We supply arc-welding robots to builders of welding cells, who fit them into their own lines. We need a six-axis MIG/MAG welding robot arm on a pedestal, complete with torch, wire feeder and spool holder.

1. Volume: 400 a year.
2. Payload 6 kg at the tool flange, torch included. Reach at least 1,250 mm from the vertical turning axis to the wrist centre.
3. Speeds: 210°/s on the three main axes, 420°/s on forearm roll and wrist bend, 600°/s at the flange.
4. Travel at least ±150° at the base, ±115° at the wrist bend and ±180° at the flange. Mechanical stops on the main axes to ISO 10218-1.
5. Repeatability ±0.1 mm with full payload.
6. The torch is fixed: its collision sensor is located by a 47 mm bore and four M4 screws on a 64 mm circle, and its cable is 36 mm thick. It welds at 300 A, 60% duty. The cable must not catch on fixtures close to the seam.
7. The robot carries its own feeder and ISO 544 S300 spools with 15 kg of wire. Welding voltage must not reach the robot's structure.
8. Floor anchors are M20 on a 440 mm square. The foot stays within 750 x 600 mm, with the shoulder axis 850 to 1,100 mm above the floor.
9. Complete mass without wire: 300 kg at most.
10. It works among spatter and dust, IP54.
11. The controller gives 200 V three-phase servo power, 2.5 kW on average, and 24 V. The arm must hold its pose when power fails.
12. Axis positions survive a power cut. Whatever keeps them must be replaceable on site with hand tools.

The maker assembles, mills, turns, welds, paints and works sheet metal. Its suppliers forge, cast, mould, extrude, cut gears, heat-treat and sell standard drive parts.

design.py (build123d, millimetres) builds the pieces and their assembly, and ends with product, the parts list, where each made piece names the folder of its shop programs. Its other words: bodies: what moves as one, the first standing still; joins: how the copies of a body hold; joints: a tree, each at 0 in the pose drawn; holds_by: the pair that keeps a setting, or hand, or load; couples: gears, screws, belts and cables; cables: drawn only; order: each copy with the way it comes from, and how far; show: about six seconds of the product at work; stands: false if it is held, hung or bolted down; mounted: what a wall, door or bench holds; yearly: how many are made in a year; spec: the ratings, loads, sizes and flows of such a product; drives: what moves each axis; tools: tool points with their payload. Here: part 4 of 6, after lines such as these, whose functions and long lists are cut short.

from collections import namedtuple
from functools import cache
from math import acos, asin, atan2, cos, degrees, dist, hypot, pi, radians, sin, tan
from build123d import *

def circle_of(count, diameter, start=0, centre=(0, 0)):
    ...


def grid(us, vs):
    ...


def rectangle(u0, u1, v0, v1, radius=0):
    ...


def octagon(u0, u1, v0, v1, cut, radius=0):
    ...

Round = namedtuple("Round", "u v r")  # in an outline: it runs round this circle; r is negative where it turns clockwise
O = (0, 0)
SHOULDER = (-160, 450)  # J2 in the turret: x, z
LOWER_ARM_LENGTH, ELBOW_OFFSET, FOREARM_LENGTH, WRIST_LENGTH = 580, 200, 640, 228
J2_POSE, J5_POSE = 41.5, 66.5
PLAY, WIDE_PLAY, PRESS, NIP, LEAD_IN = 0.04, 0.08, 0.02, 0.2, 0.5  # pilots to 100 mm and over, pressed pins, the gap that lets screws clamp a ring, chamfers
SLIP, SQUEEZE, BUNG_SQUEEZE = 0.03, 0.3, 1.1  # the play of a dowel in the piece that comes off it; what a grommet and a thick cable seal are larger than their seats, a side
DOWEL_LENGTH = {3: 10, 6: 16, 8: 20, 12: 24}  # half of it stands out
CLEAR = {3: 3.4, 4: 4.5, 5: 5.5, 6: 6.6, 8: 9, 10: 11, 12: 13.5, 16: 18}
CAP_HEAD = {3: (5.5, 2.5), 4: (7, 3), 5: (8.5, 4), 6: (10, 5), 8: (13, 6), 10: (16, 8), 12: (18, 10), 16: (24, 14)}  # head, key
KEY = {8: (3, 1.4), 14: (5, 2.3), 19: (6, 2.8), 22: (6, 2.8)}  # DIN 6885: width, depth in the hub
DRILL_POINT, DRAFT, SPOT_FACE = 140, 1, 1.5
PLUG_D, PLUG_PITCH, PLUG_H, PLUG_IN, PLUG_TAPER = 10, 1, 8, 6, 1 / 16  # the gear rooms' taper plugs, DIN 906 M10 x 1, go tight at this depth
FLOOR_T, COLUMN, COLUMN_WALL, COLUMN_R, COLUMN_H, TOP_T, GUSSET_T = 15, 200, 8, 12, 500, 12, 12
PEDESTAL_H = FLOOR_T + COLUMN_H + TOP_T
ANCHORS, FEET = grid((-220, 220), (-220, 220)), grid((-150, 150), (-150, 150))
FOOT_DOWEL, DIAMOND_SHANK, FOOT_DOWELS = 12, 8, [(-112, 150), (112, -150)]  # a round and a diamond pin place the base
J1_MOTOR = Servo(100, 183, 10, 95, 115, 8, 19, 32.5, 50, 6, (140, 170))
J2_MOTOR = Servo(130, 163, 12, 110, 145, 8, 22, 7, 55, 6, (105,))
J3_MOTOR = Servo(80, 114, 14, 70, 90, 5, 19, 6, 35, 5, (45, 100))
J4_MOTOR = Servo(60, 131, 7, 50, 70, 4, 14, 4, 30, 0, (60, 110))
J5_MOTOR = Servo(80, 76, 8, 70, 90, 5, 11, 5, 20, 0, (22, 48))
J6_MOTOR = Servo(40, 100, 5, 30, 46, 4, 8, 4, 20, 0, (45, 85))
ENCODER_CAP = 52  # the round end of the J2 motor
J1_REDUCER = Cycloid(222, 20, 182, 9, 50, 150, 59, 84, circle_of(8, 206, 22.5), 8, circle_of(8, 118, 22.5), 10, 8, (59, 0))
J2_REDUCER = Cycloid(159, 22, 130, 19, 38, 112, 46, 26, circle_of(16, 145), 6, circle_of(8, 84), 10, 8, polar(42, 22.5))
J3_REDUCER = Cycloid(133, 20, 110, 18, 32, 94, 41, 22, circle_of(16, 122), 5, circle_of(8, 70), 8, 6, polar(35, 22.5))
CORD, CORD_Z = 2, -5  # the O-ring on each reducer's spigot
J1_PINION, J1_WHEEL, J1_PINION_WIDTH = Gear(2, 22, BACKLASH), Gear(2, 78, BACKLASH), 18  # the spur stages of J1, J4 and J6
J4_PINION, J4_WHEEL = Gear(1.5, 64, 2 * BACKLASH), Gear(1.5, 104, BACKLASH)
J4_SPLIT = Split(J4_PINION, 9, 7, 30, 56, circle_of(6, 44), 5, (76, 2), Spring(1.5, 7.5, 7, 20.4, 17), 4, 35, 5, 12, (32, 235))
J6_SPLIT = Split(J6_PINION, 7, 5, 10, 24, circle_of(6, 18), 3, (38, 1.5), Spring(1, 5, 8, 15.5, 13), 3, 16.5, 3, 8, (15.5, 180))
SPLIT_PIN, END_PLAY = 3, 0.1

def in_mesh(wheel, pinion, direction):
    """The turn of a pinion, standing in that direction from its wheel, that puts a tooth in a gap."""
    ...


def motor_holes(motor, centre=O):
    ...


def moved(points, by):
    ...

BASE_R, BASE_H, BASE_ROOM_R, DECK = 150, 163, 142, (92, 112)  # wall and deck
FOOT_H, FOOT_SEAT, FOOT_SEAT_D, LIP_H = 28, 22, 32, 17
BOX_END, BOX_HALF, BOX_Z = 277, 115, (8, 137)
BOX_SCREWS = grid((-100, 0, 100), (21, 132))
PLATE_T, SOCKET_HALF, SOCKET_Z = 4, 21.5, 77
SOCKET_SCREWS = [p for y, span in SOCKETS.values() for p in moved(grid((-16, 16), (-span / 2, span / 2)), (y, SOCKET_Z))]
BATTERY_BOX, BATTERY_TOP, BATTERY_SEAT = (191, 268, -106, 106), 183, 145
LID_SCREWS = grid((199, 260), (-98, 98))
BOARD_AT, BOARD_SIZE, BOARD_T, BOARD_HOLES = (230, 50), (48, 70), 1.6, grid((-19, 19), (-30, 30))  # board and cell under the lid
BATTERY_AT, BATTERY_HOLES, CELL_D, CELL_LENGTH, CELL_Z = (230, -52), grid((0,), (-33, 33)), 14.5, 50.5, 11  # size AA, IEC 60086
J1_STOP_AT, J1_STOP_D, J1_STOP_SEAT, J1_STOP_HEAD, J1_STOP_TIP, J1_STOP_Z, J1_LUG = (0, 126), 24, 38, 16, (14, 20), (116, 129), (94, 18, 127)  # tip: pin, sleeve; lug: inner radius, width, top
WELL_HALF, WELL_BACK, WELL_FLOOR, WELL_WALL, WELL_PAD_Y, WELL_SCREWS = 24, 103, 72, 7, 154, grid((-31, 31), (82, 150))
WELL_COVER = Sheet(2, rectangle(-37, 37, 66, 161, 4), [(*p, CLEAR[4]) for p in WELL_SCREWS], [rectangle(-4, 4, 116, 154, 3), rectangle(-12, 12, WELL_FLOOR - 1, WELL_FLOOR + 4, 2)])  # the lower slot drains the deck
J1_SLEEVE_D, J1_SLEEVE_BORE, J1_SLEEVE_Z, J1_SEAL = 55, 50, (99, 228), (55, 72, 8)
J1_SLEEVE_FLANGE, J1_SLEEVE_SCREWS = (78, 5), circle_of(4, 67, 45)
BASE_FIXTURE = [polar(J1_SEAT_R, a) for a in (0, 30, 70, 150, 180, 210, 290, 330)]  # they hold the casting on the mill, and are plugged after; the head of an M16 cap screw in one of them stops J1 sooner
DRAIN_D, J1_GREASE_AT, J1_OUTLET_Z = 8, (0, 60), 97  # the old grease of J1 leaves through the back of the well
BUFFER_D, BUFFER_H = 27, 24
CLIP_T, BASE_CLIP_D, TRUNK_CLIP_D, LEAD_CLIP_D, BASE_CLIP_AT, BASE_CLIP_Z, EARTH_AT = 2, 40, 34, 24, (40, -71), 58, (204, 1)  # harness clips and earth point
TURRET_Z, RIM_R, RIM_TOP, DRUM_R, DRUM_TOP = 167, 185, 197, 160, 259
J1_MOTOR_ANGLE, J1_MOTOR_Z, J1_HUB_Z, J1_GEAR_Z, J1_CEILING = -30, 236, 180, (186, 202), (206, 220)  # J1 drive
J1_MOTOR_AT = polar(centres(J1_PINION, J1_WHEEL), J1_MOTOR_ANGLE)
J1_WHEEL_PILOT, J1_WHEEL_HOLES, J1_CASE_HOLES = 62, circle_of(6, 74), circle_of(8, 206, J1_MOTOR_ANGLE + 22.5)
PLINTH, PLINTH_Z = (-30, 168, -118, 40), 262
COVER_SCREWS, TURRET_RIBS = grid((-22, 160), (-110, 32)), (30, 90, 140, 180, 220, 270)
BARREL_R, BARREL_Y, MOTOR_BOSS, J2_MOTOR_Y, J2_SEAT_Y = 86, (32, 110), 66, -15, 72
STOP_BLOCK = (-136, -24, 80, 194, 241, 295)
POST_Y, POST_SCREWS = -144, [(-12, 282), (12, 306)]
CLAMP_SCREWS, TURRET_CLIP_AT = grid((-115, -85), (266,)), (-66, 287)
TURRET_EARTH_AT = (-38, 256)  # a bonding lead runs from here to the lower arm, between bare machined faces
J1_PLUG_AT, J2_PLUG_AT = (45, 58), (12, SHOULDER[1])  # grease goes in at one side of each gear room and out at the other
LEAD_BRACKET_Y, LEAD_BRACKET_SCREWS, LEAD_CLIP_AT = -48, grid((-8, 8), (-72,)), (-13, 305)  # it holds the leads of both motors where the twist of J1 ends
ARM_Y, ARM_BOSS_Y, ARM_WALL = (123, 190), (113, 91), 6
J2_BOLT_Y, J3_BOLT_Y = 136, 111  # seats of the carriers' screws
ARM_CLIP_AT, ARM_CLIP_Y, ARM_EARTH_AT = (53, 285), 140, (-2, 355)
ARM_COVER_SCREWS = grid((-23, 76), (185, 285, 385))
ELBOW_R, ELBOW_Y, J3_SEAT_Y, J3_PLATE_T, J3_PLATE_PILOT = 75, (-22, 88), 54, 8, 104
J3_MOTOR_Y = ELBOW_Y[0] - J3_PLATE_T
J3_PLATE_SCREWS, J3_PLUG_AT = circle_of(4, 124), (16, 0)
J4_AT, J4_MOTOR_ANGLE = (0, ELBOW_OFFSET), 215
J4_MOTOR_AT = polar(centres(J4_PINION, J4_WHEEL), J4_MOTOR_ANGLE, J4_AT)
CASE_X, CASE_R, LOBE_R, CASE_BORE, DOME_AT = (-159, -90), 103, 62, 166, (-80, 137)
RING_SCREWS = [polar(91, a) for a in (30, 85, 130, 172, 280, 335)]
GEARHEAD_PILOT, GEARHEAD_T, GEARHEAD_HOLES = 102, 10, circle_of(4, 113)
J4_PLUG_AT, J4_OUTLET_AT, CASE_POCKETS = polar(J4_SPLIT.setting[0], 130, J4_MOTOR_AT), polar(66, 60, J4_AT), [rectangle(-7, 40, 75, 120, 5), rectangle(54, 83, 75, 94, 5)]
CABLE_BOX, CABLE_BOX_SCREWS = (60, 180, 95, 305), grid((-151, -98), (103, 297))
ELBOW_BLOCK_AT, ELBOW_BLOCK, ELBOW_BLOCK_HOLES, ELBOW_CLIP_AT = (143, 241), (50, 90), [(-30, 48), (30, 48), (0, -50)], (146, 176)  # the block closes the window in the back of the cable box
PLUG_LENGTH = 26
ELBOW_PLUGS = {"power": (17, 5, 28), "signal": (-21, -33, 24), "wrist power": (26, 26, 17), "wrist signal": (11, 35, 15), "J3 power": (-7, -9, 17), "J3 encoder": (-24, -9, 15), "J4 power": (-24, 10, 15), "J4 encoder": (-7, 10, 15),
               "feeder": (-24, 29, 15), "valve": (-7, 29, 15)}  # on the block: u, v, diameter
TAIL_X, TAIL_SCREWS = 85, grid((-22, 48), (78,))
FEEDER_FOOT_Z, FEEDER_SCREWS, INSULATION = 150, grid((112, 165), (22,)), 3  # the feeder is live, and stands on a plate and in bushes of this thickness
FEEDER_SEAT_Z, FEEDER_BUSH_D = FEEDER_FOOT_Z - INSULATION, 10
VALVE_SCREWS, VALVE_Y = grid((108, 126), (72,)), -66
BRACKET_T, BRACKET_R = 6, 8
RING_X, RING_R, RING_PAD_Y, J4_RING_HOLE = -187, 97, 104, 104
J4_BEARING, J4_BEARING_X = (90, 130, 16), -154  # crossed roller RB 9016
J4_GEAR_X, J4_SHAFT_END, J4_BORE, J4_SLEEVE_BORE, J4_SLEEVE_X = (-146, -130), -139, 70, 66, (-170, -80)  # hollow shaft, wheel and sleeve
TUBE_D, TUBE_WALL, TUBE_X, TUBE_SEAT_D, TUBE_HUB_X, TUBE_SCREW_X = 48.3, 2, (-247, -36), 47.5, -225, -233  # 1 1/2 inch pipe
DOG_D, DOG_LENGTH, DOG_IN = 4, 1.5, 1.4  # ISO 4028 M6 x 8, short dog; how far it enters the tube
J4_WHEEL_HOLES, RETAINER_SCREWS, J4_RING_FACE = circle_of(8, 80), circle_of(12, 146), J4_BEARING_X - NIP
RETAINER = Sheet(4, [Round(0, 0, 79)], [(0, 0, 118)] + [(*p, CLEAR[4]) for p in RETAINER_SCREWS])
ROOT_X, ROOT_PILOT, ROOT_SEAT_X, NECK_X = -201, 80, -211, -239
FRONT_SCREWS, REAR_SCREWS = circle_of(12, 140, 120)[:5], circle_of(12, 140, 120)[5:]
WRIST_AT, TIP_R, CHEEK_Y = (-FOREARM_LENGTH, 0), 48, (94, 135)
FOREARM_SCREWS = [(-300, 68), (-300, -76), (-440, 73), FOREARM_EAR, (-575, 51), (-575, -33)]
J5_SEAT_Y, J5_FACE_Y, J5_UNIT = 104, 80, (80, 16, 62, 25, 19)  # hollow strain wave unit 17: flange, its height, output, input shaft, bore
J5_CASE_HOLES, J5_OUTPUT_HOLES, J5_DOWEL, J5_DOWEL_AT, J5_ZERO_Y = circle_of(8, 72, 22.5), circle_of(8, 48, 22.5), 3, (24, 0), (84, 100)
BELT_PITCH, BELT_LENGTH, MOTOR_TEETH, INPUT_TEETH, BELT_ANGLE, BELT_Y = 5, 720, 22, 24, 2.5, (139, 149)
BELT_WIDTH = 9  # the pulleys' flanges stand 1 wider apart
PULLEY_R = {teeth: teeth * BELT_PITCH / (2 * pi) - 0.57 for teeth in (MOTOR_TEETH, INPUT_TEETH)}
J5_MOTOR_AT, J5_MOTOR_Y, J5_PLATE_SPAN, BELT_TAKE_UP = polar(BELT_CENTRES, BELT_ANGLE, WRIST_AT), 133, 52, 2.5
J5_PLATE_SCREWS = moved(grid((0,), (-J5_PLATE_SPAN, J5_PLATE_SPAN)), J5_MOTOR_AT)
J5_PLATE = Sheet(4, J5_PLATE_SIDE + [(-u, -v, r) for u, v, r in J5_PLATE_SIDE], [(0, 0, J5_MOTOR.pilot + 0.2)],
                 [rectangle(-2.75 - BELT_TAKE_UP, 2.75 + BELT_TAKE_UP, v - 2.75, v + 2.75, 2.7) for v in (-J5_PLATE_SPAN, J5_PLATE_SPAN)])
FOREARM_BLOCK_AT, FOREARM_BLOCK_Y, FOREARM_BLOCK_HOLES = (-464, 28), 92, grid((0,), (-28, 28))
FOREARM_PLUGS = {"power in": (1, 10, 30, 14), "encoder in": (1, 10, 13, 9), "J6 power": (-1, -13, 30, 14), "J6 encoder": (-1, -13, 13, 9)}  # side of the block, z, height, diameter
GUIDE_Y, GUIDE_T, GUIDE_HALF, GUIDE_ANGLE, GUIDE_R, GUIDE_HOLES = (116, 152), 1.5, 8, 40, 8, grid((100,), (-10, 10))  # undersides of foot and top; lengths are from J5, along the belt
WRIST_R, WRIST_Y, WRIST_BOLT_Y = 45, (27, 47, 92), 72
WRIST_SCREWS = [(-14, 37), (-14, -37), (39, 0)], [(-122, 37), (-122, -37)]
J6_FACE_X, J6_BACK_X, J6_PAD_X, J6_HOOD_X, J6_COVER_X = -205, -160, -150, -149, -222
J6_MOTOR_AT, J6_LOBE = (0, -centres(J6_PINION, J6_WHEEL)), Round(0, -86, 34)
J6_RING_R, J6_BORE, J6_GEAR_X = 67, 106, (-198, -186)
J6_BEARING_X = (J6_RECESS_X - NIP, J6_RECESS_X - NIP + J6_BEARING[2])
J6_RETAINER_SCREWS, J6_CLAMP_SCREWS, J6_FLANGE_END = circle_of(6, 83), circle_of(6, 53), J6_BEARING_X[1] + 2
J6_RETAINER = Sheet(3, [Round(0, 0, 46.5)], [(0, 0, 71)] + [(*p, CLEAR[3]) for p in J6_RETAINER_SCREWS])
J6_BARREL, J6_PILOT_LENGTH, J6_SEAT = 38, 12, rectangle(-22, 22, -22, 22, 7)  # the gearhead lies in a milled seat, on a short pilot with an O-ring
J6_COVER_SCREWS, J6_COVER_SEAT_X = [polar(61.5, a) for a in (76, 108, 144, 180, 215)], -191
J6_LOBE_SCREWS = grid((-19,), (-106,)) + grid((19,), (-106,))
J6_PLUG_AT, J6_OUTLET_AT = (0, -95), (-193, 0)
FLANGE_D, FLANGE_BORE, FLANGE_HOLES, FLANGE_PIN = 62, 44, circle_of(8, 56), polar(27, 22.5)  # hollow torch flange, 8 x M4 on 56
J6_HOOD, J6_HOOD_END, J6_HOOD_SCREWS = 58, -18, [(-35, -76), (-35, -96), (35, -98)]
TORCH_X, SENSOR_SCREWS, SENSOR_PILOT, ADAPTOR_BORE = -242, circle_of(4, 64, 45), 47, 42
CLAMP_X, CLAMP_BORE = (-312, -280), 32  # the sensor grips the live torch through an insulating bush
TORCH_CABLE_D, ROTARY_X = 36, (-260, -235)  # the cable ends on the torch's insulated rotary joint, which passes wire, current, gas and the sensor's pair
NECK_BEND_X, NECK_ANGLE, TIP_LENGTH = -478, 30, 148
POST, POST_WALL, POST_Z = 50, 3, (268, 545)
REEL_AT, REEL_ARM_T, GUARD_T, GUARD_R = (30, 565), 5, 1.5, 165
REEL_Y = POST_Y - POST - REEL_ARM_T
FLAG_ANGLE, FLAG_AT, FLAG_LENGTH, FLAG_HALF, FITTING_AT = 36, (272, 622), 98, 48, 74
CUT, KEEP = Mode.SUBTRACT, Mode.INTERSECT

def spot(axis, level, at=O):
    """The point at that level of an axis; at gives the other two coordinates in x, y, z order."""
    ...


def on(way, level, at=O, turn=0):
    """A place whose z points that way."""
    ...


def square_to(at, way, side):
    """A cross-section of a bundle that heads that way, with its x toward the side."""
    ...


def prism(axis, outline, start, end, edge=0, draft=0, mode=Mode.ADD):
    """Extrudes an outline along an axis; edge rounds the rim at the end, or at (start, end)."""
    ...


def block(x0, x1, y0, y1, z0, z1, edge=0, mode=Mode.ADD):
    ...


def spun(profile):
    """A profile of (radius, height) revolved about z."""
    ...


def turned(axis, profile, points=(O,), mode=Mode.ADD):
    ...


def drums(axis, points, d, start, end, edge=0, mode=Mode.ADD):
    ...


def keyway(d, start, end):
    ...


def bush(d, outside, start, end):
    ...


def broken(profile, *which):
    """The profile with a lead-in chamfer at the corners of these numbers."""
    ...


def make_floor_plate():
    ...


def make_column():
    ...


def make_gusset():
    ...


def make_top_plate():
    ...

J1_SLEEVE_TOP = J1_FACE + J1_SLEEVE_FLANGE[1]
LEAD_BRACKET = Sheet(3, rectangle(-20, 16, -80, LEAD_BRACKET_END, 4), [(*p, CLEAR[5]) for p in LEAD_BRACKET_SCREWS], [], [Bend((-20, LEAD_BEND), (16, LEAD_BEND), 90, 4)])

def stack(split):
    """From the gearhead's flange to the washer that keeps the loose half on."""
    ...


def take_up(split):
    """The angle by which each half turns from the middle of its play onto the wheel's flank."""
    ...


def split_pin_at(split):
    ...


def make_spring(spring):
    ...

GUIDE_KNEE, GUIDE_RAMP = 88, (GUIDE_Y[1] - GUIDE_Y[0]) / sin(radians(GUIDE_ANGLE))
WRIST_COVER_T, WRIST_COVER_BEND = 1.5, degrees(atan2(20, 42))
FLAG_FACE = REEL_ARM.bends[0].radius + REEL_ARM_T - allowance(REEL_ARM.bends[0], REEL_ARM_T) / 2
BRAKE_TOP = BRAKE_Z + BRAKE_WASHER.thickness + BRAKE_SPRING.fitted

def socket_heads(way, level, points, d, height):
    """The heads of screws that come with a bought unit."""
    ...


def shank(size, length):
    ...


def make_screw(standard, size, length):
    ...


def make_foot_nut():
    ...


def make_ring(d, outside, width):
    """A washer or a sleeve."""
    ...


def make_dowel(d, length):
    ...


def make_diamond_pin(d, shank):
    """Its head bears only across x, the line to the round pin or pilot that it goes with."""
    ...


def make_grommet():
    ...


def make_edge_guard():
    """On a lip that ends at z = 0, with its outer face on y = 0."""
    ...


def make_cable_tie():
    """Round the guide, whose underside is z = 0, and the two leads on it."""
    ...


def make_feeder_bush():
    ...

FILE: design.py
def make_harness_clip(d):
    """A lined P-clip: its foot lies on z = 0 with the hole at the origin, and the cables run along y."""
    centre = (-d / 2 - 9, d / 2 + CLIP_T)
    with BuildPart() as part:
        drums("Y", [centre], d + 2 * CLIP_T - 0.2, -7.5, 7.5)
        prism("Z", rectangle(centre[0] - 4, 8, -7.5, 7.5), 0, CLIP_T)
        drums("Y", [centre], d - 0.2, -8, 8, mode=CUT)
        drums("Z", [O], CLEAR[6], 0, CLIP_T, mode=CUT)
    return part.part


def make_sleeve_bush():
    end, grip, lip = J4_SLEEVE_X[1], J4_BORE / 2 - 0.5, J4_SLEEVE_BORE / 2 - 0.2
    with BuildPart() as part:
        turned("Z", [(lip, end), (grip, end), (grip, end - 7), (grip + 1, end - 8), (grip + 3.5, end - 8), (grip + 3.5, end + 4, 2), (lip, end + 4, 3)])
    return part.part


def make_buffer():
    with BuildPart() as part:
        turned("Z", shank(8, 11) + [(BUFFER_D / 2, 0), (BUFFER_D / 2, BUFFER_H, 2), (0, BUFFER_H)])
    return part.part


def rotor_of(motor, play):
    """The outline of the shaft and the magnet drum, or with play of the room round them."""
    collar, drum, back = motor.shaft / 2 + 2 + play, motor.size / 4 + play, -0.62 * motor.length - play
    return [(0, back), (drum, back), (drum, -motor.flange + play), (collar, -motor.flange + play), (collar, motor.collar), (0, motor.collar)]


def make_servo(motor):
    """Flange on z = 0, shaft toward +z, plugs toward -y."""
    half, flute = motor.size / 2, motor.circle / 2 * cos(radians(45)) - CAP_HEAD[motor.screw][0] / 2 - 0.3
    with BuildPart() as part:
        prism("Z", rectangle(-half, half, -half, half), -motor.length, -motor.flange)
        for sx, sy in grid((-1, 1), (-1, 1)):
            block(*sorted((sx * flute, sx * motor.size)), *sorted((sy * flute, sy * motor.size)), -motor.length, -motor.flange, mode=CUT)
            if motor.size >= 80:  # the larger cases have stepped flutes
                step = 0.04 * motor.size
                for u, v in ((flute - step, half - 1.5 * step), (half - 1.5 * step, flute - step)):
                    block(*sorted((sx * u, sx * motor.size)), *sorted((sy * v, sy * motor.size)), -motor.length, -motor.flange, mode=CUT)
        prism("Z", octagon(-half, half, -half, half, 0.08 * motor.size), -motor.flange, 0)
        drums("Z", [O], motor.pilot - (WIDE_PLAY if motor.pilot > 100 else PLAY), 0, 3)
        drums("Z", motor_holes(motor), CLEAR[motor.screw], -motor.flange, 0, mode=CUT)
        for depth in motor.plugs:
            block(-0.12 * motor.size, 0.12 * motor.size, -half - 11, -half, -depth - 10, -depth + 10)
        if motor is J2_MOTOR:
            drums("Z", [O], 112, -motor.length - 14, -motor.length)
            drums("Z", [O], 94, -motor.length - ENCODER_CAP, -motor.length)
            block(-29, 29, -60, -20, -motor.length - ENCODER_CAP, -motor.length - 14)
            block(-7, 7, -70, -60, -motor.length - 40, -motor.length - 26)
            drums("X", grid((0,), (-55, -135)), 26, half, half + 8)  # sockets on the far side
        turned("Z", rotor_of(motor, 0.05), mode=CUT)
    return part.part


def shaft_end(d, start, end, end_screw):
    """A shaft with its key, and the thread in its end."""
    drums("Z", [O], d, start, end)
    block(0, d / 2 + KEY[d][1] - 0.2, -KEY[d][0] / 2, KEY[d][0] / 2, start + 1, end - 1)
    if end_screw:
        drums("Z", [O], end_screw, end - 3 * end_screw, end, mode=CUT)


def make_rotor(motor):
    with BuildPart() as part:
        turned("Z", rotor_of(motor, 0))
        if motor is J5_MOTOR:
            drums("Z", [O], motor.shaft, motor.collar, motor.reach)
            block(motor.shaft / 2 - 0.5, motor.shaft, -5, 5, motor.collar + 1, motor.reach, mode=CUT)  # flat for the set screw
        else:
            shaft_end(motor.shaft, motor.collar, motor.reach, motor.end_screw)
    return part.part


def make_cycloid_case(unit):
    """Seat of the flange on z = 0, output toward +z."""
    with BuildPart() as part:
        turned("Z", broken(bush(unit.carrier_d + 0.1, unit.body_d - WIDE_PLAY, -unit.spigot, unit.nose), 1))
        turned("Z", bush(unit.body_d - 1.6 * CORD, unit.body_d + 1, CORD_Z - 0.7 * CORD, CORD_Z + 0.7 * CORD), mode=CUT)
        turned("Z", bush(unit.body_d - 1, unit.flange_d, 0, unit.flange))
        turned("Z", bush(unit.carrier_d, unit.carrier_d + 8.1, 3.95, unit.nose - 3.95), mode=CUT)
        drums("Z", unit.case_holes, CLEAR[unit.case_screw], 0, unit.flange, mode=CUT)
    return part.part


def make_cycloid_carrier(unit):
    with BuildPart() as part:
        turned("Z", broken(bush(unit.bore + 0.1, unit.carrier_d - (WIDE_PLAY if unit.carrier_d > 100 else PLAY), 2 - unit.spigot, unit.face), 2))
        turned("Z", bush(unit.carrier_d - 1, unit.carrier_d + 8, 4, unit.nose - 4))  # the main bearings
        drums("Z", unit.carrier_holes, unit.carrier_screw, unit.face - 20, unit.face, mode=CUT)
        drums("Z", [(unit.dowel_at[0], -unit.dowel_at[1])], unit.dowel + SLIP, unit.face - 12, unit.face, mode=CUT)
        if unit is J1_REDUCER:
            drums("Z", [(J1_GREASE_AT[0], -J1_GREASE_AT[1])], DRAIN_D, -unit.spigot, unit.face, mode=CUT)  # the way of the grease, past a crankshaft
            drums("Z", [O], unit.bore + 8.1, 19.95, 30.05, mode=CUT)
    return part.part


def make_o_ring(spigot):
    """In the groove of a reducer's spigot, squeezed by a fifth."""
    with BuildPart() as part:
        with Locations((0, 0, CORD_Z)):
            Torus(spigot / 2 - 0.3 * CORD, CORD / 2)
    return part.part


def make_centre_gear():
    """The hollow input of the J1 reducer."""
    top = TURRET_Z - J1_HUB_Z
    with BuildPart() as part:
        turned("Z", bush(J1_SLEEVE_D + 2, J1_REDUCER.bore, top, 40))
        turned("Z", bush(J1_SLEEVE_D + 2, J1_REDUCER.bore + 8, 20, 30))  # its bearing
        turned("Z", bush(J1_SLEEVE_D + 2, J1_WHEEL_PILOT, top - 6, top))
        drums("Z", J1_WHEEL_HOLES, 5, top, top + 14, mode=CUT)
    return part.part


def make_input_gear(motor, hub, stem, length):
    """In the motor's coordinates."""
    with BuildPart() as part:
        drums("Z", [O], hub, motor.collar, motor.reach + 6)
        drums("Z", [O], stem, motor.reach, length)
        drums("Z", [O], motor.shaft, motor.collar, motor.reach, mode=CUT)
        keyway(motor.shaft, motor.collar, motor.reach)
        drums("Z", [O], CLEAR[motor.end_screw], motor.reach, length, mode=CUT)
        drums("Z", [O], 13, motor.reach + 10, length, mode=CUT)
    return part.part


def make_input_hub(motor, d):
    """The wave generator or sun wheel of a gearhead, in the motor's coordinates."""
    with BuildPart() as part:
        turned("Z", bush(motor.shaft, d, motor.collar, motor.reach))
        keyway(motor.shaft, motor.collar, motor.reach)
    return part.part


def make_j4_gearhead_case():
    with BuildPart() as part:
        turned("Z", [(25, -GEARHEAD_T), (LOBE_R - 0.5, -GEARHEAD_T), (LOBE_R - 0.5, 0), ((GEARHEAD_PILOT - WIDE_PLAY) / 2, 0), ((GEARHEAD_PILOT - WIDE_PLAY) / 2, 8), (46, 8), (46, 36), (29.05, 36), (29.05, 32.05),
                     (33.05, 32.05), (33.05, 23.95), (29.05, 23.95), (29.05, 20), (14.05, 20), (14.05, -7), (25, -7)])
        drums("Z", GEARHEAD_HOLES, CLEAR[5], -GEARHEAD_T, 0, mode=CUT)
        drums("Z", motor_holes(J4_MOTOR), 4, -GEARHEAD_T, 2, mode=CUT)
    return part.part


def make_j4_gearhead_output():
    with BuildPart() as part:
        turned("Z", [(0, 20.1), (29, 20.1), (29, 24), (33, 24), (33, 32), (29, 32), (29, 40), (J4_SPLIT.pilot / 2, 40), (J4_SPLIT.pilot / 2, 46), (0, 46)])
        drums("Z", J4_SPLIT.holes, J4_SPLIT.screw, 26, 40, mode=CUT)
    return part.part


def make_j6_gearhead_case():
    with BuildPart() as part:
        prism("Z", rectangle(-21, 21, -21, 21, 5), -6, 0)
        turned("Z", broken(bush(0, J6_BARREL - PLAY, 0, 32), 2))
        turned("Z", bush(J6_BARREL - 1.6 * CORD, J6_BARREL + 1, -CORD_Z - 0.7 * CORD, -CORD_Z + 0.7 * CORD), mode=CUT)
        turned("Z", [(0, -6), (15, -6), (15, -3), (8.05, -3), (8.05, 14), (14.05, 14), (14.05, 26.05), (13.05, 26.05), (13.05, 32), (0, 32)], mode=CUT)
        drums("Z", motor_holes(J6_MOTOR), CLEAR[4], -6, 0, mode=CUT)
    return part.part


def make_j6_gearhead_output():
    with BuildPart() as part:
        turned("Z", [(0, 14.1), (14, 14.1), (14, 26), (13, 26), (13, 36), (J6_SPLIT.pilot / 2, 36), (J6_SPLIT.pilot / 2, 41), (0, 41)])
        drums("Z", J6_SPLIT.holes, J6_SPLIT.screw, 28, 36, mode=CUT)
    return part.part


def make_j5_unit_case():
    """The J5 unit is drawn along z, which stands for the forearm's y."""
    flange, height, output, shaft, _ = J5_UNIT
    with BuildPart() as part:
        turned("Z", [(output / 2 + 0.05, 97), (output / 2 + 1, 97), (output / 2 + 1, J5_SEAT_Y), (flange / 2, J5_SEAT_Y), (flange / 2, J5_SEAT_Y + height), (30, J5_SEAT_Y + height), (30, 130), (shaft / 2 + 0.05, 130),
                     (shaft / 2 + 0.05, 116.05), (33.05, 116.05), (33.05, 107.95), (output / 2 + 0.05, 107.95)])
        drums("Z", J5_CASE_HOLES, CLEAR[4], J5_SEAT_Y, J5_SEAT_Y + height, mode=CUT)
    return part.part


def make_j5_unit_output():
    _, _, output, shaft, _ = J5_UNIT
    with BuildPart() as part:
        turned("Z", [(shaft / 2 + 0.05, J5_FACE_Y), (output / 2, J5_FACE_Y), (output / 2, 108), (33, 108), (33, 116), (20.05, 116), (20.05, 105.95), (shaft / 2 + 0.05, 105.95)])
        drums("Z", J5_OUTPUT_HOLES, 4, J5_FACE_Y, J5_FACE_Y + 11, mode=CUT)
        drums("Z", [J5_DOWEL_AT], J5_DOWEL + SLIP, J5_FACE_Y, J5_FACE_Y + 6, mode=CUT)
    return part.part


def make_j5_unit_input():
    _, _, _, shaft, hollow = J5_UNIT
    with BuildPart() as part:
        turned("Z", bush(hollow, shaft, J5_FACE_Y + 2, BELT_Y[1]))
        turned("Z", bush(hollow, 40, 106, 116))
        block(shaft / 2 - 0.5, shaft, -6, 6, *BELT_Y, mode=CUT)  # flat for the set screw
    return part.part


def make_pulley(teeth, d):
    r = PULLEY_R[teeth]
    with BuildPart() as part:
        turned("Z", bush(d, 2 * r, *BELT_Y))
        drums("Z", circle_of(teeth, 2 * r - 1, 180 / teeth), 3, *BELT_Y, mode=CUT)
        for y in (BELT_Y[0] - 1, BELT_Y[1]):
            turned("Z", bush(d, 2 * r + 4, y, y + 1))
        drums("X", [(0, sum(BELT_Y) / 2)], 4, 0, r + 1, mode=CUT)
    return part.part


def make_belt():
    with BuildPart() as part:
        for more, mode in ((1.7, Mode.ADD), (0, CUT)):
            prism("Y", [Round(*WRIST_AT, PULLEY_R[INPUT_TEETH] + more), Round(*J5_MOTOR_AT, PULLEY_R[MOTOR_TEETH] + more)], (sum(BELT_Y) - BELT_WIDTH) / 2, (sum(BELT_Y) + BELT_WIDTH) / 2, mode=mode)
    return part.part


def make_socket(span):
    """A Han B bulkhead housing with its insert and two locking levers; span is that of its screws."""
    half = span / 2
    with BuildPart() as part:
        prism("Z", rectangle(-half - 5, half + 5, -SOCKET_HALF, SOCKET_HALF, 4), 0, 4)
        prism("Z", rectangle(5 - half, half - 5, -SOCKET_HALF, SOCKET_HALF, 4), 4, 27)
        prism("Z", rectangle(8.5 - half, half - 8.5, -18, 18, 2), 12, 27, mode=CUT)
        prism("Z", rectangle(10.5 - half, half - 10.5, -15, 15, 2), -14, 22)
        for end, side in grid((-1, 1), (-1, 1)):
            pivot, grip = (end * (half - 24), 14), (end * (half - 10), 31)
            drums("Y", [pivot], 7, side * SOCKET_HALF, side * (SOCKET_HALF + 7))
            prism("Y", [Round(*pivot, 6), Round(*grip, 4)], side * (SOCKET_HALF + 3), side * (SOCKET_HALF + 6))
            drums("Y", [grip], 6, 0, side * (SOCKET_HALF + 4))
        drums("Z", grid((-half, half), (-16, 16)), CLEAR[4], 0, 4, mode=CUT)
    return part.part


def make_elbow_block():
    """With its plugs; those of the two trunks are angled."""
    with BuildPart() as part:
        prism("Z", rectangle(-35, 35, -55, 53, 5), 0, 4)
        prism("Z", rectangle(-33, 33, -42, 42, 4), 4, 8)
        prism("Z", rectangle(1 - ELBOW_BLOCK[0] / 2, ELBOW_BLOCK[0] / 2 - 1, 1 - ELBOW_BLOCK[1] / 2, ELBOW_BLOCK[1] / 2 - 1, 6), -20, 0)
        for name, (u, v, d) in ELBOW_PLUGS.items():
            drums("Z", [(u, v)], d, 4, 4 + PLUG_LENGTH + (8 if name == "power" else 0), edge=2)
        (u, v, d), (u1, v1, d1) = ELBOW_PLUGS["power"], ELBOW_PLUGS["signal"]
        drums("Y", [(u, 23)], d - 4, v, v - 24, edge=2)
        drums("X", [(v1, 18)], d1 - 7, u1, u1 + 18, edge=2)
        drums("Z", ELBOW_BLOCK_HOLES, CLEAR[4], 0, 4, mode=CUT)
    return part.part


def make_forearm_block():
    with BuildPart() as part:
        prism("Z", rectangle(-11, 11, -34, 34, 3), 0, 4)
        prism("Z", rectangle(-11, 11, -22.5, 22.5, 2), 4, 40, edge=1)
        for side, z, height, d in FOREARM_PLUGS.values():
            drums("X", [(-z, height)], d, side * 10, side * (4 + PLUG_LENGTH), edge=2)
        drums("Z", FOREARM_BLOCK_HOLES, CLEAR[5], 0, 4, mode=CUT)
    return part.part


def make_battery():
    with BuildPart() as part:
        drums("Y", [(0, CELL_Z)], CELL_D, -CELL_LENGTH / 2, CELL_LENGTH / 2)
    return part.part


def make_retaining_clip():
    with BuildPart() as part:
        prism("Z", rectangle(-10, 10, -38, 38, 3), 0, 3)
        for y in (-18, 10):
            drums("Y", [(0, CELL_Z)], CELL_D + 3, y, y + 8)
        block(-4, 4, -CELL_LENGTH / 2 - 1.7, CELL_LENGTH / 2 + 1.7, 3, 7)
        drums("Y", [(0, CELL_Z)], CELL_D + PLAY, -CELL_LENGTH / 2 - 0.2, CELL_LENGTH / 2 + 0.2, mode=CUT)
        prism("Y", [(-6.8, CELL_Z), (6.8, CELL_Z), (6.8, CELL_Z + 3), (10, CELL_Z + 10), (-10, CELL_Z + 10), (-6.8, CELL_Z + 3)], -20, 20, mode=CUT)
        drums("Z", BATTERY_HOLES, CLEAR[3], 0, 3, mode=CUT)
    return part.part


FEEDER_MOTOR, KNOB_AT = Pos(68, -80, 15) * Rot(0, -59, 0), (163, 2)


def make_feeder():
    """On the J4 axis; the wire runs along x."""
    foot = FEEDER_FOOT_Z - ELBOW_OFFSET
    with BuildPart() as part:
        prism("Y", rectangle(15, 183, foot + 1, 48, 6), -20, -8)
        block(96, 180, -20, 38, foot, foot + 6)
        drums("Z", FEEDER_SCREWS, FEEDER_BUSH_D, foot, foot + 6, mode=CUT)
        prism("X", rectangle(-34, 26, -34, 34, 5), 6, 24)
        drums("X", [O], 40, -8, 6)
        prism("X", rectangle(-14, 14, -14, 14, 3), 172, 186)
        drums("X", [O], 18, 186, 200)
        drums("Y", grid((70, 135), (-17, 17)), 33, -8, 10)
        block(48, 176, -8, 12, 36, 48)
        prism("Y", [(56, -46, 4), (100, -68, 4), (128, -53, 4), (137, 0, 4), (100, 26, 4), (56, -20, 4)], -86, -40)
        drums("Y", [(100, -12)], 60, -40, -20)
        socket_heads("-Y", -88, [(135, 1), (122, -49)], 9, 44)
        socket_heads("-Y", -25, [(40, -22), (58, 6), (34, 8)], 12, 5)
        drums("X", [(-66, -30)], 16, 26, 56)
        add(FEEDER_MOTOR * spun([(0, -14), (34, -14), (40, 0), (42, 0), (42, 5), (40, 5), (40, 79), (39, 80), (40, 81), (40, 109), (38.5, 110), (38.5, 112), (40, 113), (40, 141, 1.5), (0, 141)]))
        drums("Z", [KNOB_AT], 8, 37, 48, mode=CUT)
    return part.part


def make_feeder_knob():
    with BuildPart() as part:
        turned("Z", [(0, 38), (4, 38), (4, 48), (9, 48), (9, 66), (16, 66, 2), (16, 98, 3), (0, 98)])
        drums("Z", circle_of(12, 34), 4, 66, 98, mode=CUT)
    return part.part


def make_gas_valve():
    with BuildPart() as part:
        prism("Y", rectangle(101, 133, 66, 108, 3), VALVE_Y - 4, VALVE_Y)
        prism("Y", rectangle(103, 131, 80, 108, 5), VALVE_Y - 14, VALVE_Y - 4)
        drums("Y", [(116, 99)], 31, VALVE_Y - 14, VALVE_Y - 40, edge=2)
        drums("Y", [(116, 99)], 22, VALVE_Y - 39, VALVE_Y - 40.5)  # cap of the coil
        drums("X", [(VALVE_Y - 8, 94)], 12, 92, 142)
        for x in (96, 132):  # hose nuts
            prism("X", circle_of(6, 15, 30, (VALVE_Y - 8, 94)), x, x + 6)
        drums("Y", VALVE_SCREWS, CLEAR[4], VALVE_Y - 4, VALVE_Y, mode=CUT)
    return part.part


def make_conduit_fitting():
    with BuildPart() as part:
        turned("Z", [(2, -5), (6, -5), (6, 0), (14, 0), (14, 40), (12.5, 42), (12.5, 62), (11, 63), (11, 72, 1.5), (2, 72)])
    return part.part


def make_collision_sensor():
    with BuildPart() as part:
        turned("X", bush(FLANGE_BORE, 76, TORCH_X - 14, TORCH_X))
        block(-312, TORCH_X - 13, -14, 14, -35, -24)
        prism("X", octagon(-23, 23, -26, 26, 11), *CLAMP_X)
        block(-311, -281, -12, 12, 24, 30)
        socket_heads("-Y", -27, grid((-303, -289), (10,)), 9, 7)
        block(CLAMP_X[0], CLAMP_X[1], -24, -22, -3, -1.5, mode=CUT)  # seam of the clamp
        drums("X", [O], CLAMP_BORE, *CLAMP_X, mode=CUT)
        drums("X", [O], SENSOR_PILOT, TORCH_X - 4, TORCH_X, mode=CUT)
        drums("X", [FLANGE_PIN], 4 + SLIP, TORCH_X - 8, TORCH_X, mode=CUT)
        drums("X", SENSOR_SCREWS, CLEAR[4], TORCH_X - 14, TORCH_X, mode=CUT)
        drums("X", SENSOR_SCREWS, 8, TORCH_X - 14, TORCH_X - 9, mode=CUT)
    return part.part


BUSH_R, BUSH_X = CLAMP_BORE / 2 - INSULATION, (CLAMP_X[0] - INSULATION, CLAMP_X[1] + INSULATION)


def make_torch_bush():
    with BuildPart() as part:
        turned("X", bush(2 * BUSH_R, 43, *BUSH_X))
        turned("X", bush(CLAMP_BORE, 44, *CLAMP_X), mode=CUT)
    return part.part


def make_torch_body():
    with BuildPart() as part:
        turned("X", [(2, ROTARY_X[0]), (17, ROTARY_X[0]), (17, -272), (19, -272), (19, BUSH_X[1]), (BUSH_R, BUSH_X[1]), (BUSH_R, BUSH_X[0]), (21, BUSH_X[0]), (21, -330), (16, -330), (16, -372), (9, -372), (9, -408), (16, -408), (16, -424),
                     (18, -424), (18, -428), (2, -428)])
        socket_heads("-Y", -21, [(-266, 5)], 9, 9)
        socket_heads("-Y", -20, [(-416, -2)], 10, 8)
        drums("X", circle_of(4, 38, 45), 7, -428, -424)  # ears of the neck's nut
    return part.part


def make_torch_rotary_joint():
    with BuildPart() as part:
        turned("X", broken(bush(4, TORCH_CABLE_D, *ROTARY_X), 2))
    return part.part


def make_torch_switch():
    with BuildPart() as part:
        prism("Z", octagon(-366, -334, -11.5, 11.5, 2), 10, 24)
        prism("Z", octagon(-366.5, -333.5, -12, 12, 2), 24, 26)  # lid
        socket_heads("+Z", 27.5, grid((-363, -337), (-8.5, 8.5)), 4, 2)
        drums("X", [O], 32, -372, -330, mode=CUT)
    return part.part


def make_torch_shunt():
    with BuildPart() as part:
        turned("X", [(0, -396), (8.5, -396, 4), (8.5, -320, 3), (0, -320)], [(-24, 9)])
        drums("X", [O], 42, -330, -312, mode=CUT)
    return part.part


def make_torch_boot():
    with BuildPart() as part:
        folds = [p for x in (-373, -383, -393) for p in ((13, x), (17, x - 3), (17, x - 6))]
        turned("X", [(9, -372), (13, -372), *folds, (12, -403), (9, -403)])
    return part.part


NECK = Pos(NECK_BEND_X) * Rot(0, -NECK_ANGLE, 0)


def make_swan_neck():
    with BuildPart() as part:
        with BuildLine() as path:
            FilletPolyline((-428, 0, 0), (NECK_BEND_X, 0, 0), (NECK * Pos(-38)).position, radius=70)
        with BuildSketch(Plane.YZ.offset(-428)):
            Circle(10)
            Circle(2, mode=CUT)
        sweep(path=path.line)
    return part.part


def make_torch_end(profile):
    with BuildPart() as part:
        turned("X", profile)
        if profile is CONTACT_TIP:
            drums("Y", [(-92, 0)], 3, -6, 6, mode=CUT)  # gas holes
    return part.part


INSULATOR = [(2, -38), (11, -38), (11, -63), (7, -63), (7, -80), (2, -80)]
NOZZLE = [(7, -63), (10.5, -63), (10.5, -79), (9.5, -80), (10.5, -81), (10, -132), (8, -132), (8, -81), (7, -80)]
CONTACT_TIP = [(0, -98), (2, -98), (2, -80), (5, -80), (5, -104), (3, -106), (3, -136), (0.6, -137), (0.6, -TIP_LENGTH), (0, -TIP_LENGTH)]

FLOOR = Pos()
BASE = Pos(0, 0, PEDESTAL_H)
ARM = BASE * Pos(SHOULDER[0], 0, SHOULDER[1]) * Rot(0, J2_POSE, 0)
ELBOW = ARM * Pos(0, 0, LOWER_ARM_LENGTH)
FOREARM = ELBOW * Pos(0, 0, ELBOW_OFFSET)
WRIST = FOREARM * Pos(-FOREARM_LENGTH) * Rot(0, -J5_POSE, 0)
J1_UNIT, J1_DRIVE = BASE * on("-Z", TURRET_Z), BASE * on("-Z", J1_MOTOR_Z, J1_MOTOR_AT)
J1_SHAFT = J1_DRIVE * Rot(0, 0, -in_mesh(J1_WHEEL, J1_PINION, J1_MOTOR_ANGLE))
J2_UNIT, J2_DRIVE = BASE * on("+Y", J2_SEAT_Y, SHOULDER), BASE * on("+Y", J2_MOTOR_Y, SHOULDER)
J3_UNIT, J3_DRIVE = ELBOW * on("+Y", J3_SEAT_Y), ELBOW * on("+Y", J3_MOTOR_Y)
J4_AXIS, J6_AXIS = FOREARM * on("+X", 0), WRIST * on("+X", 0)
J4_UNIT, J4_DRIVE = ELBOW * on("-X", CASE_X[1], J4_MOTOR_AT), ELBOW * on("-X", CASE_X[1] + GEARHEAD_T, J4_MOTOR_AT, 90)
J4_OUTPUT = J4_UNIT * Rot(0, 0, -in_mesh(J4_WHEEL, J4_PINION, J4_MOTOR_ANGLE) - take_up(J4_SPLIT))
J5_AXIS, J5_DRIVE = FOREARM * on("+Y", 0, WRIST_AT), FOREARM * on("+Y", J5_MOTOR_Y, J5_MOTOR_AT)
J5_OUTPUT = WRIST * on("+Y", 0)
J6_UNIT, J6_DRIVE = WRIST * on("-X", J6_PAD_X, J6_MOTOR_AT), WRIST * on("-X", J6_PAD_X + 6, J6_MOTOR_AT)
J6_OUTPUT = J6_UNIT * Rot(0, 0, -take_up(J6_SPLIT))
J4_HALVES, J6_HALVES = J4_OUTPUT * Pos(0, 0, CASE_X[1] - J4_GEAR_X[1]), J6_OUTPUT * Pos(0, 0, J6_PAD_X - J6_GEAR_X[1])
GUIDE_FOOT = FOREARM * on("+Y", GUIDE_Y[0], WRIST_AT, -BELT_ANGLE)
GUIDE_TIES = [GUIDE_FOOT * Pos(GUIDE_KNEE) * Rot(0, GUIDE_ANGLE, 0) * Pos(-share * GUIDE_RAMP) for share in (0.35, 0.75)]
ELBOW_BLOCK_FACE, FOREARM_BLOCK_FOOT = ELBOW * on("+X", CASE_X[1], ELBOW_BLOCK_AT), FOREARM * on("+Y", FOREARM_BLOCK_Y, FOREARM_BLOCK_AT)
REEL = BASE * on("-Y", REEL_Y - GUARD_T, REEL_AT)
FLAG = BASE * on("-Y", POST_Y - POST, FLAG_AT, FLAG_ANGLE)
FITTING = FLAG * on("+X", FLAG_FACE, (0, FITTING_AT))


def split_springs(split, frame):
    spring = make_spring(split.spring)
    return [frame * Rot(0, 0, k * 360 / split.springs) * on("+Y", -split.spring.fitted / 2, (split.radius, split.fixed)) * spring for k in range(split.springs)]


def split_pin(split):
    return Pos(*split_pin_at(split), split.fixed + split.loose - split.pin) * make_dowel(SPLIT_PIN, split.pin)


def dowel(frame, way, level, at, d):
    """Half of it is pressed into the face that looks that way."""
    return frame * on(way, level, at) * Pos(0, 0, -DOWEL_LENGTH[d] / 2) * make_dowel(d, DOWEL_LENGTH[d])


def diamond(frame, way, level, at, d, shank=None):
    """The same for a diamond pin, which clocks a piece about the frame's origin."""
    return frame * square_to(spot(way, level, at), way, spot(way, 0, at)) * Pos(0, 0, -DOWEL_LENGTH[d] / 2) * make_diamond_pin(d, shank or d)


# ---------------------------------------------------------------- screws: standard, size, length, body, frame, the way the heads look, their seat, where
CAP_SCREW, BUTTON, SET_SCREW, DOG_SCREW, TAPER_PLUG = "ISO4762", "ISO7380", "ISO4026", "ISO4028", "DIN906"
SCREWS = {
    "Foot bolt": (CAP_SCREW, 16, 50, "base", BASE, "+Z", FOOT_SEAT, FEET),

    "Connector plate screw with thread lock": (CAP_SCREW, 5, 12, "base", BASE, "+X", BOX_END + PLATE_T, BOX_SCREWS),
    "Socket screw": (CAP_SCREW, 4, 8, "base", BASE, "+X", BOX_END + PLATE_T + 4, SOCKET_SCREWS),
    "Board screw": (CAP_SCREW, 3, 8, "base", BASE, "+Z", BATTERY_SEAT + BOARD_T, moved(BOARD_HOLES, BOARD_AT)),
    "Retaining clip screw": (CAP_SCREW, 3, 8, "base", BASE, "+Z", BATTERY_SEAT + 3, moved(BATTERY_HOLES, BATTERY_AT)),
    "Battery lid screw": (CAP_SCREW, 4, 10, "base", BASE, "+Z", BATTERY_TOP + 2, LID_SCREWS),
    "J1 sleeve screw": (CAP_SCREW, 4, 12, "base", BASE, "+Z", J1_SLEEVE_TOP, J1_SLEEVE_SCREWS),
    "Deck plug": (SET_SCREW, 16, 16, "base", BASE, "+Z", DECK[1], BASE_FIXTURE),
    "J1 outlet plug": (TAPER_PLUG, PLUG_D, PLUG_H, "base", BASE, "+Y", WELL_BACK, [(0, J1_OUTLET_Z)]),
    "Base clip screw": (CAP_SCREW, 6, 12, "base", BASE, "-Z", BASE_CLIP_Z - CLIP_T, [BASE_CLIP_AT]),
    "Earth screw": (CAP_SCREW, 5, 8, "base", BASE, "+Z", BATTERY_SEAT + 1, [EARTH_AT]),
    "Stop pin cover screw": (CAP_SCREW, 4, 10, "base", BASE, "+Y", WELL_PAD_Y + WELL_COVER.thickness, WELL_SCREWS),
    "J1 carrier screw": (CAP_SCREW, 10, 30, "base", BASE, "-Z", DECK[0] + 2, J1_REDUCER.carrier_holes),
    "J1 case screw": (CAP_SCREW, 8, 35, "turret", BASE, "-Z", TURRET_Z - J1_REDUCER.flange, J1_CASE_HOLES),
    "Stop pin screw with thread lock": (CAP_SCREW, 8, 70, "turret", BASE, "+Z", DRUM_TOP - SPOT_FACE, [J1_STOP_AT]),
    "J1 wheel screw with thread lock": (CAP_SCREW, 5, 25, "J1 centre", BASE, "+Z", J1_GEAR_Z[1] - 6, J1_WHEEL_HOLES),
    "J1 pinion screw with thread lock": (CAP_SCREW, 6, 16, "J1 rotor", J1_DRIVE, "+Z", J1_MOTOR.reach + 2.5, [O]),
    "J1 motor screw": (CAP_SCREW, 8, 25, "turret", J1_DRIVE, "-Z", -J1_MOTOR.flange, motor_holes(J1_MOTOR)),
    "J1 cover screw": (CAP_SCREW, 5, 16, "turret", BASE, "+Z", PLINTH_Z + 6, COVER_SCREWS),
    "Harness bracket screw with thread lock": (CAP_SCREW, 6, 12, "turret", BASE, "+Y", STOP_BLOCK[3] + 3, CLAMP_SCREWS),
    "Turret clip screw": (CAP_SCREW, 6, 16, "turret", BASE, "+Y", STOP_BLOCK[3] + 3 + CLIP_T, [TURRET_CLIP_AT]),
    "Turret earth screw": (CAP_SCREW, 5, 8, "turret", BASE, "+Y", STOP_BLOCK[3] + 1, [TURRET_EARTH_AT]),
    "Lead bracket screw with thread lock": (CAP_SCREW, 5, 10, "turret", BASE, "+Z", J1_CEILING[1] + LEAD_BRACKET.thickness, LEAD_BRACKET_SCREWS),
    "Lead clip screw with thread lock": (CAP_SCREW, 6, 8, "turret", BASE, "+Y", LEAD_BRACKET_Y + CLIP_T, [LEAD_CLIP_AT]),
    "J1 grease plug": (TAPER_PLUG, PLUG_D, PLUG_H, "turret", BASE, "+Z", DRUM_TOP, [J1_PLUG_AT]),
    "J2 grease plug": (TAPER_PLUG, PLUG_D, PLUG_H, "turret", BASE, "+X", SHOULDER[0] + MOTOR_BOSS, [J2_PLUG_AT]),
    "Post screw with thread lock": (CAP_SCREW, 8, 16, "turret", BASE, "-Y", POST_Y - POST_WALL, POST_SCREWS),
    "Reel screw with thread lock": (CAP_SCREW, 10, 25, "turret", BASE, "+Y", POST_Y - POST, [REEL_AT]),
    "Brake screw with thread lock": (CAP_SCREW, 8, 35, "turret", REEL, "+Z", BRAKE_TOP + 3, [O]),
    "J2 case screw": (CAP_SCREW, 6, 35, "turret", J2_UNIT, "+Z", J2_REDUCER.flange, J2_REDUCER.case_holes),
    "J2 motor screw": (CAP_SCREW, 8, 25, "turret", J2_DRIVE, "-Z", -J2_MOTOR.flange, motor_holes(J2_MOTOR)),
    "J2 input screw with thread lock": (CAP_SCREW, 6, 25, "J2 rotor", J2_DRIVE, "+Z", J2_MOTOR.reach + 10, [O]),
    "J2 carrier screw": (CAP_SCREW, 10, 35, "lower arm", ARM, "+Y", J2_BOLT_Y, J2_REDUCER.carrier_holes),
    "Arm cover screw": (BUTTON, 4, 8, "lower arm", ARM, "+Y", ARM_Y[1] + 2, ARM_COVER_SCREWS),
    "Arm clip screw": (CAP_SCREW, 6, 10, "lower arm", ARM, "+Y", ARM_CLIP_Y + CLIP_T, [ARM_CLIP_AT]),
    "Arm earth screw": (CAP_SCREW, 5, 8, "lower arm", ARM, "+Y", ARM_CLIP_Y + 1, [ARM_EARTH_AT]),
    "J2 outlet plug": (TAPER_PLUG, PLUG_D, PLUG_H, "lower arm", ARM, "+Y", J2_BOLT_Y, [O]),
    "J3 outlet plug": (TAPER_PLUG, PLUG_D, PLUG_H, "lower arm", ELBOW, "+Y", J3_BOLT_Y, [O]),
    "J3 grease plug": (TAPER_PLUG, PLUG_D, PLUG_H, "elbow", ELBOW, "+X", ELBOW_R + 3, [J3_PLUG_AT]),
    "J3 carrier screw": (CAP_SCREW, 8, 30, "lower arm", ELBOW, "+Y", J3_BOLT_Y, J3_REDUCER.carrier_holes),
    "J3 case screw": (CAP_SCREW, 5, 30, "elbow", J3_UNIT, "+Z", J3_REDUCER.flange, J3_REDUCER.case_holes),
    "J3 plate screw": (CAP_SCREW, 5, 16, "elbow", J3_DRIVE, "-Z", 3, J3_PLATE_SCREWS),
    "J3 motor screw": (CAP_SCREW, 5, 25, "elbow", J3_DRIVE, "-Z", -J3_MOTOR.flange, motor_holes(J3_MOTOR)),
    "J3 input screw with thread lock": (CAP_SCREW, 5, 20, "J3 rotor", J3_DRIVE, "+Z", J3_MOTOR.reach + 10, [O]),
    "J4 ring screw": (CAP_SCREW, 6, 80, "elbow", FOREARM, "+X", CASE_X[1], RING_SCREWS),
    "J4 retainer screw with thread lock": (BUTTON, 4, 12, "elbow", FOREARM, "+X", J4_BEARING_X + RETAINER.thickness, RETAINER_SCREWS),
    "J4 gearhead screw": (CAP_SCREW, 5, 20, "elbow", J4_UNIT, "-Z", -GEARHEAD_T, GEARHEAD_HOLES),
    "J4 motor screw": (CAP_SCREW, 4, 16, "elbow", J4_DRIVE, "-Z", -J4_MOTOR.flange, motor_holes(J4_MOTOR)),
    "J4 pinion screw with thread lock": (BUTTON, J4_SPLIT.screw, 30, "J4 pinion", J4_HALVES, "+Z", stack(J4_SPLIT) + J4_SPLIT.washer[1], J4_SPLIT.holes),
    "J4 grease plug": (BUTTON, 10, 10, "elbow", ELBOW, "-X", CASE_X[0] - 3, [J4_PLUG_AT]),
    "J4 outlet plug": (TAPER_PLUG, PLUG_D, PLUG_H, "elbow", ELBOW, "+X", CASE_X[1], [J4_OUTLET_AT]),
    "Elbow block screw": (CAP_SCREW, 4, 10, "elbow", ELBOW_BLOCK_FACE, "+Z", 4, ELBOW_BLOCK_HOLES),
    "Elbow clip screw": (CAP_SCREW, 6, 12, "elbow", ELBOW, "+X", CASE_X[1] + CLIP_T, [ELBOW_CLIP_AT]),
    "Cable box screw": (BUTTON, 4, 10, "elbow", ELBOW, "+Y", CABLE_BOX[1] + 2, CABLE_BOX_SCREWS),
    "Feeder bracket screw with thread lock": (CAP_SCREW, 8, 18, "elbow", ELBOW, "+X", TAIL_X + BRACKET_T, TAIL_SCREWS),
    "Feeder screw": (CAP_SCREW, 6, 20, "elbow", ELBOW, "+Z", FEEDER_FOOT_Z + 6 + INSULATION + 1.6, FEEDER_SCREWS),
    "Valve screw": (CAP_SCREW, 4, 10, "elbow", ELBOW, "-Y", VALVE_Y - 4, VALVE_SCREWS),
    "J4 wheel screw with thread lock": (CAP_SCREW, 5, 20, "forearm", FOREARM, "+X", J4_GEAR_X[1], J4_WHEEL_HOLES),
    "Forearm rear screw": (CAP_SCREW, 6, 20, "forearm", FOREARM, "+X", RING_X - 8.5, REAR_SCREWS),
    "Forearm front screw": (CAP_SCREW, 6, 20, "forearm", FOREARM, "-X", ROOT_SEAT_X, FRONT_SCREWS),
    "Guide tube screw with thread lock": (DOG_SCREW, 6, 8, "forearm", FOREARM, "-Z", DOG_IN - TUBE_SEAT_D / 2 - 8, [(TUBE_SCREW_X, 0)]),
    "J5 case screw": (CAP_SCREW, 4, 25, "forearm", J5_AXIS, "+Z", J5_SEAT_Y + J5_UNIT[1], J5_CASE_HOLES),
    "J5 motor screw": (CAP_SCREW, J5_MOTOR.screw, 12, "forearm", J5_DRIVE, "-Z", -J5_MOTOR.flange, motor_holes(J5_MOTOR)),
    "J5 plate screw with thread lock": (CAP_SCREW, 5, 12, "forearm", FOREARM, "+Y", J5_MOTOR_Y + J5_PLATE.thickness, J5_PLATE_SCREWS),
    "Forearm block screw": (CAP_SCREW, 5, 12, "forearm", FOREARM_BLOCK_FOOT, "+Z", 4, FOREARM_BLOCK_HOLES),
    "Lead guide screw with thread lock": (BUTTON, 4, 10, "forearm", GUIDE_FOOT, "+Z", GUIDE_T, GUIDE_HOLES),
    "Forearm cover screw": (CAP_SCREW, 4, 14, "forearm", FOREARM, "+Y", CHEEK_Y[1] + 6, FOREARM_SCREWS),
    "Motor pulley screw with thread lock": (SET_SCREW, 4, 8, "J5 rotor", FOREARM * on("+Y", 0, J5_MOTOR_AT), "+X", J5_MOTOR.shaft / 2 + 7.5, [(0, sum(BELT_Y) / 2)]),
    "Input pulley screw with thread lock": (SET_SCREW, 4, 4, "J5 input", J5_AXIS, "+X", J5_UNIT[3] / 2 + 3.5, [(0, sum(BELT_Y) / 2)]),  # both end below the belt's teeth
    "J5 output screw": (CAP_SCREW, 4, 16, "wrist", WRIST, "-Y", WRIST_BOLT_Y, J5_OUTPUT_HOLES),
    "Wrist cover screw": (BUTTON, 3, 8, "wrist", WRIST, "-Y", WRIST_Y[0] - WRIST_COVER_T, WRIST_SCREWS[0]),
    "Wrist cover end screw": (BUTTON, 3, 8, "wrist", WRIST, "-Y", WRIST_Y[1] - WRIST_COVER_T, WRIST_SCREWS[1]),
    "J6 cover screw": (CAP_SCREW, 4, 25, "wrist", WRIST, "+X", J6_COVER_SEAT_X, J6_COVER_SCREWS),
    "J6 retainer screw with thread lock": (BUTTON, 3, 10, "wrist", WRIST, "-X", J6_BEARING_X[0] - J6_RETAINER.thickness, J6_RETAINER_SCREWS),
    "J6 lobe screw": (BUTTON, 3, 12, "wrist", WRIST, "-X", J6_FACE_X - 6, J6_LOBE_SCREWS),
    "J6 grease plug": (BUTTON, 10, 10, "wrist", WRIST, "-X", J6_FACE_X - 10, [J6_PLUG_AT]),
    "J6 motor screw": (CAP_SCREW, 4, 20, "wrist", J6_DRIVE, "-Z", -J6_MOTOR.flange, motor_holes(J6_MOTOR)),
    "J6 motor cover screw": (CAP_SCREW, 4, 14, "wrist", WRIST, "+X", J6_HOOD_X + 6, J6_HOOD_SCREWS),
    "J6 outlet plug": (TAPER_PLUG, PLUG_D, PLUG_H, "wrist", WRIST, "+Y", 72, [J6_OUTLET_AT]),
    "J6 pinion screw with thread lock": (CAP_SCREW, J6_SPLIT.screw, 20, "J6 pinion", J6_HALVES, "+Z", stack(J6_SPLIT) + J6_SPLIT.washer[1], J6_SPLIT.holes),
    "Adaptor screw": (CAP_SCREW, 4, 16, "flange", WRIST, "-X", TORCH_X + 5, FLANGE_HOLES[::2]),
    "J6 clamp screw with thread lock": (CAP_SCREW, 3, 12, "flange", WRIST, "+X", J6_BACK_X - 3.5, J6_CLAMP_SCREWS),
    "Sensor screw": (CAP_SCREW, 4, 16, "flange", WRIST, "-X", TORCH_X - 9, SENSOR_SCREWS),
}


def screws(name):
    standard, size, length, _, frame, way, seat, points = SCREWS[name]
    return [frame * on(way, seat, p) * make_screw(standard, size, length) for p in points]


if __name__ == "__main__":
    gusset, nut, buffer, feeder_bush, tie = make_gusset(), make_foot_nut(), make_buffer(), make_feeder_bush(), make_cable_tie()
    grommet, guard, clip, lug = make_grommet(), make_edge_guard(), make_harness_clip(TRUNK_CLIP_D), make_ring(5.3, 10, 1)
    assembly = Compound(children=[
        FLOOR * make_floor_plate(),  # Floor plate-1
        Pos(0, 0, FLOOR_T) * make_column(),  # Column-1
        *[Rot(0, 0, a) * Pos(COLUMN / 2, GUSSET_T / 2, FLOOR_T) * Rot(90, 0, 0) * gusset for a in (0, 90, 180, 270)],  # Gusset
        Pos(0, 0, FLOOR_T + COLUMN_H) * make_top_plate(),  # Top plate-1
        dowel(BASE, "+Z", 0, FOOT_DOWELS[0], FOOT_DOWEL),  # Foot dowel-1
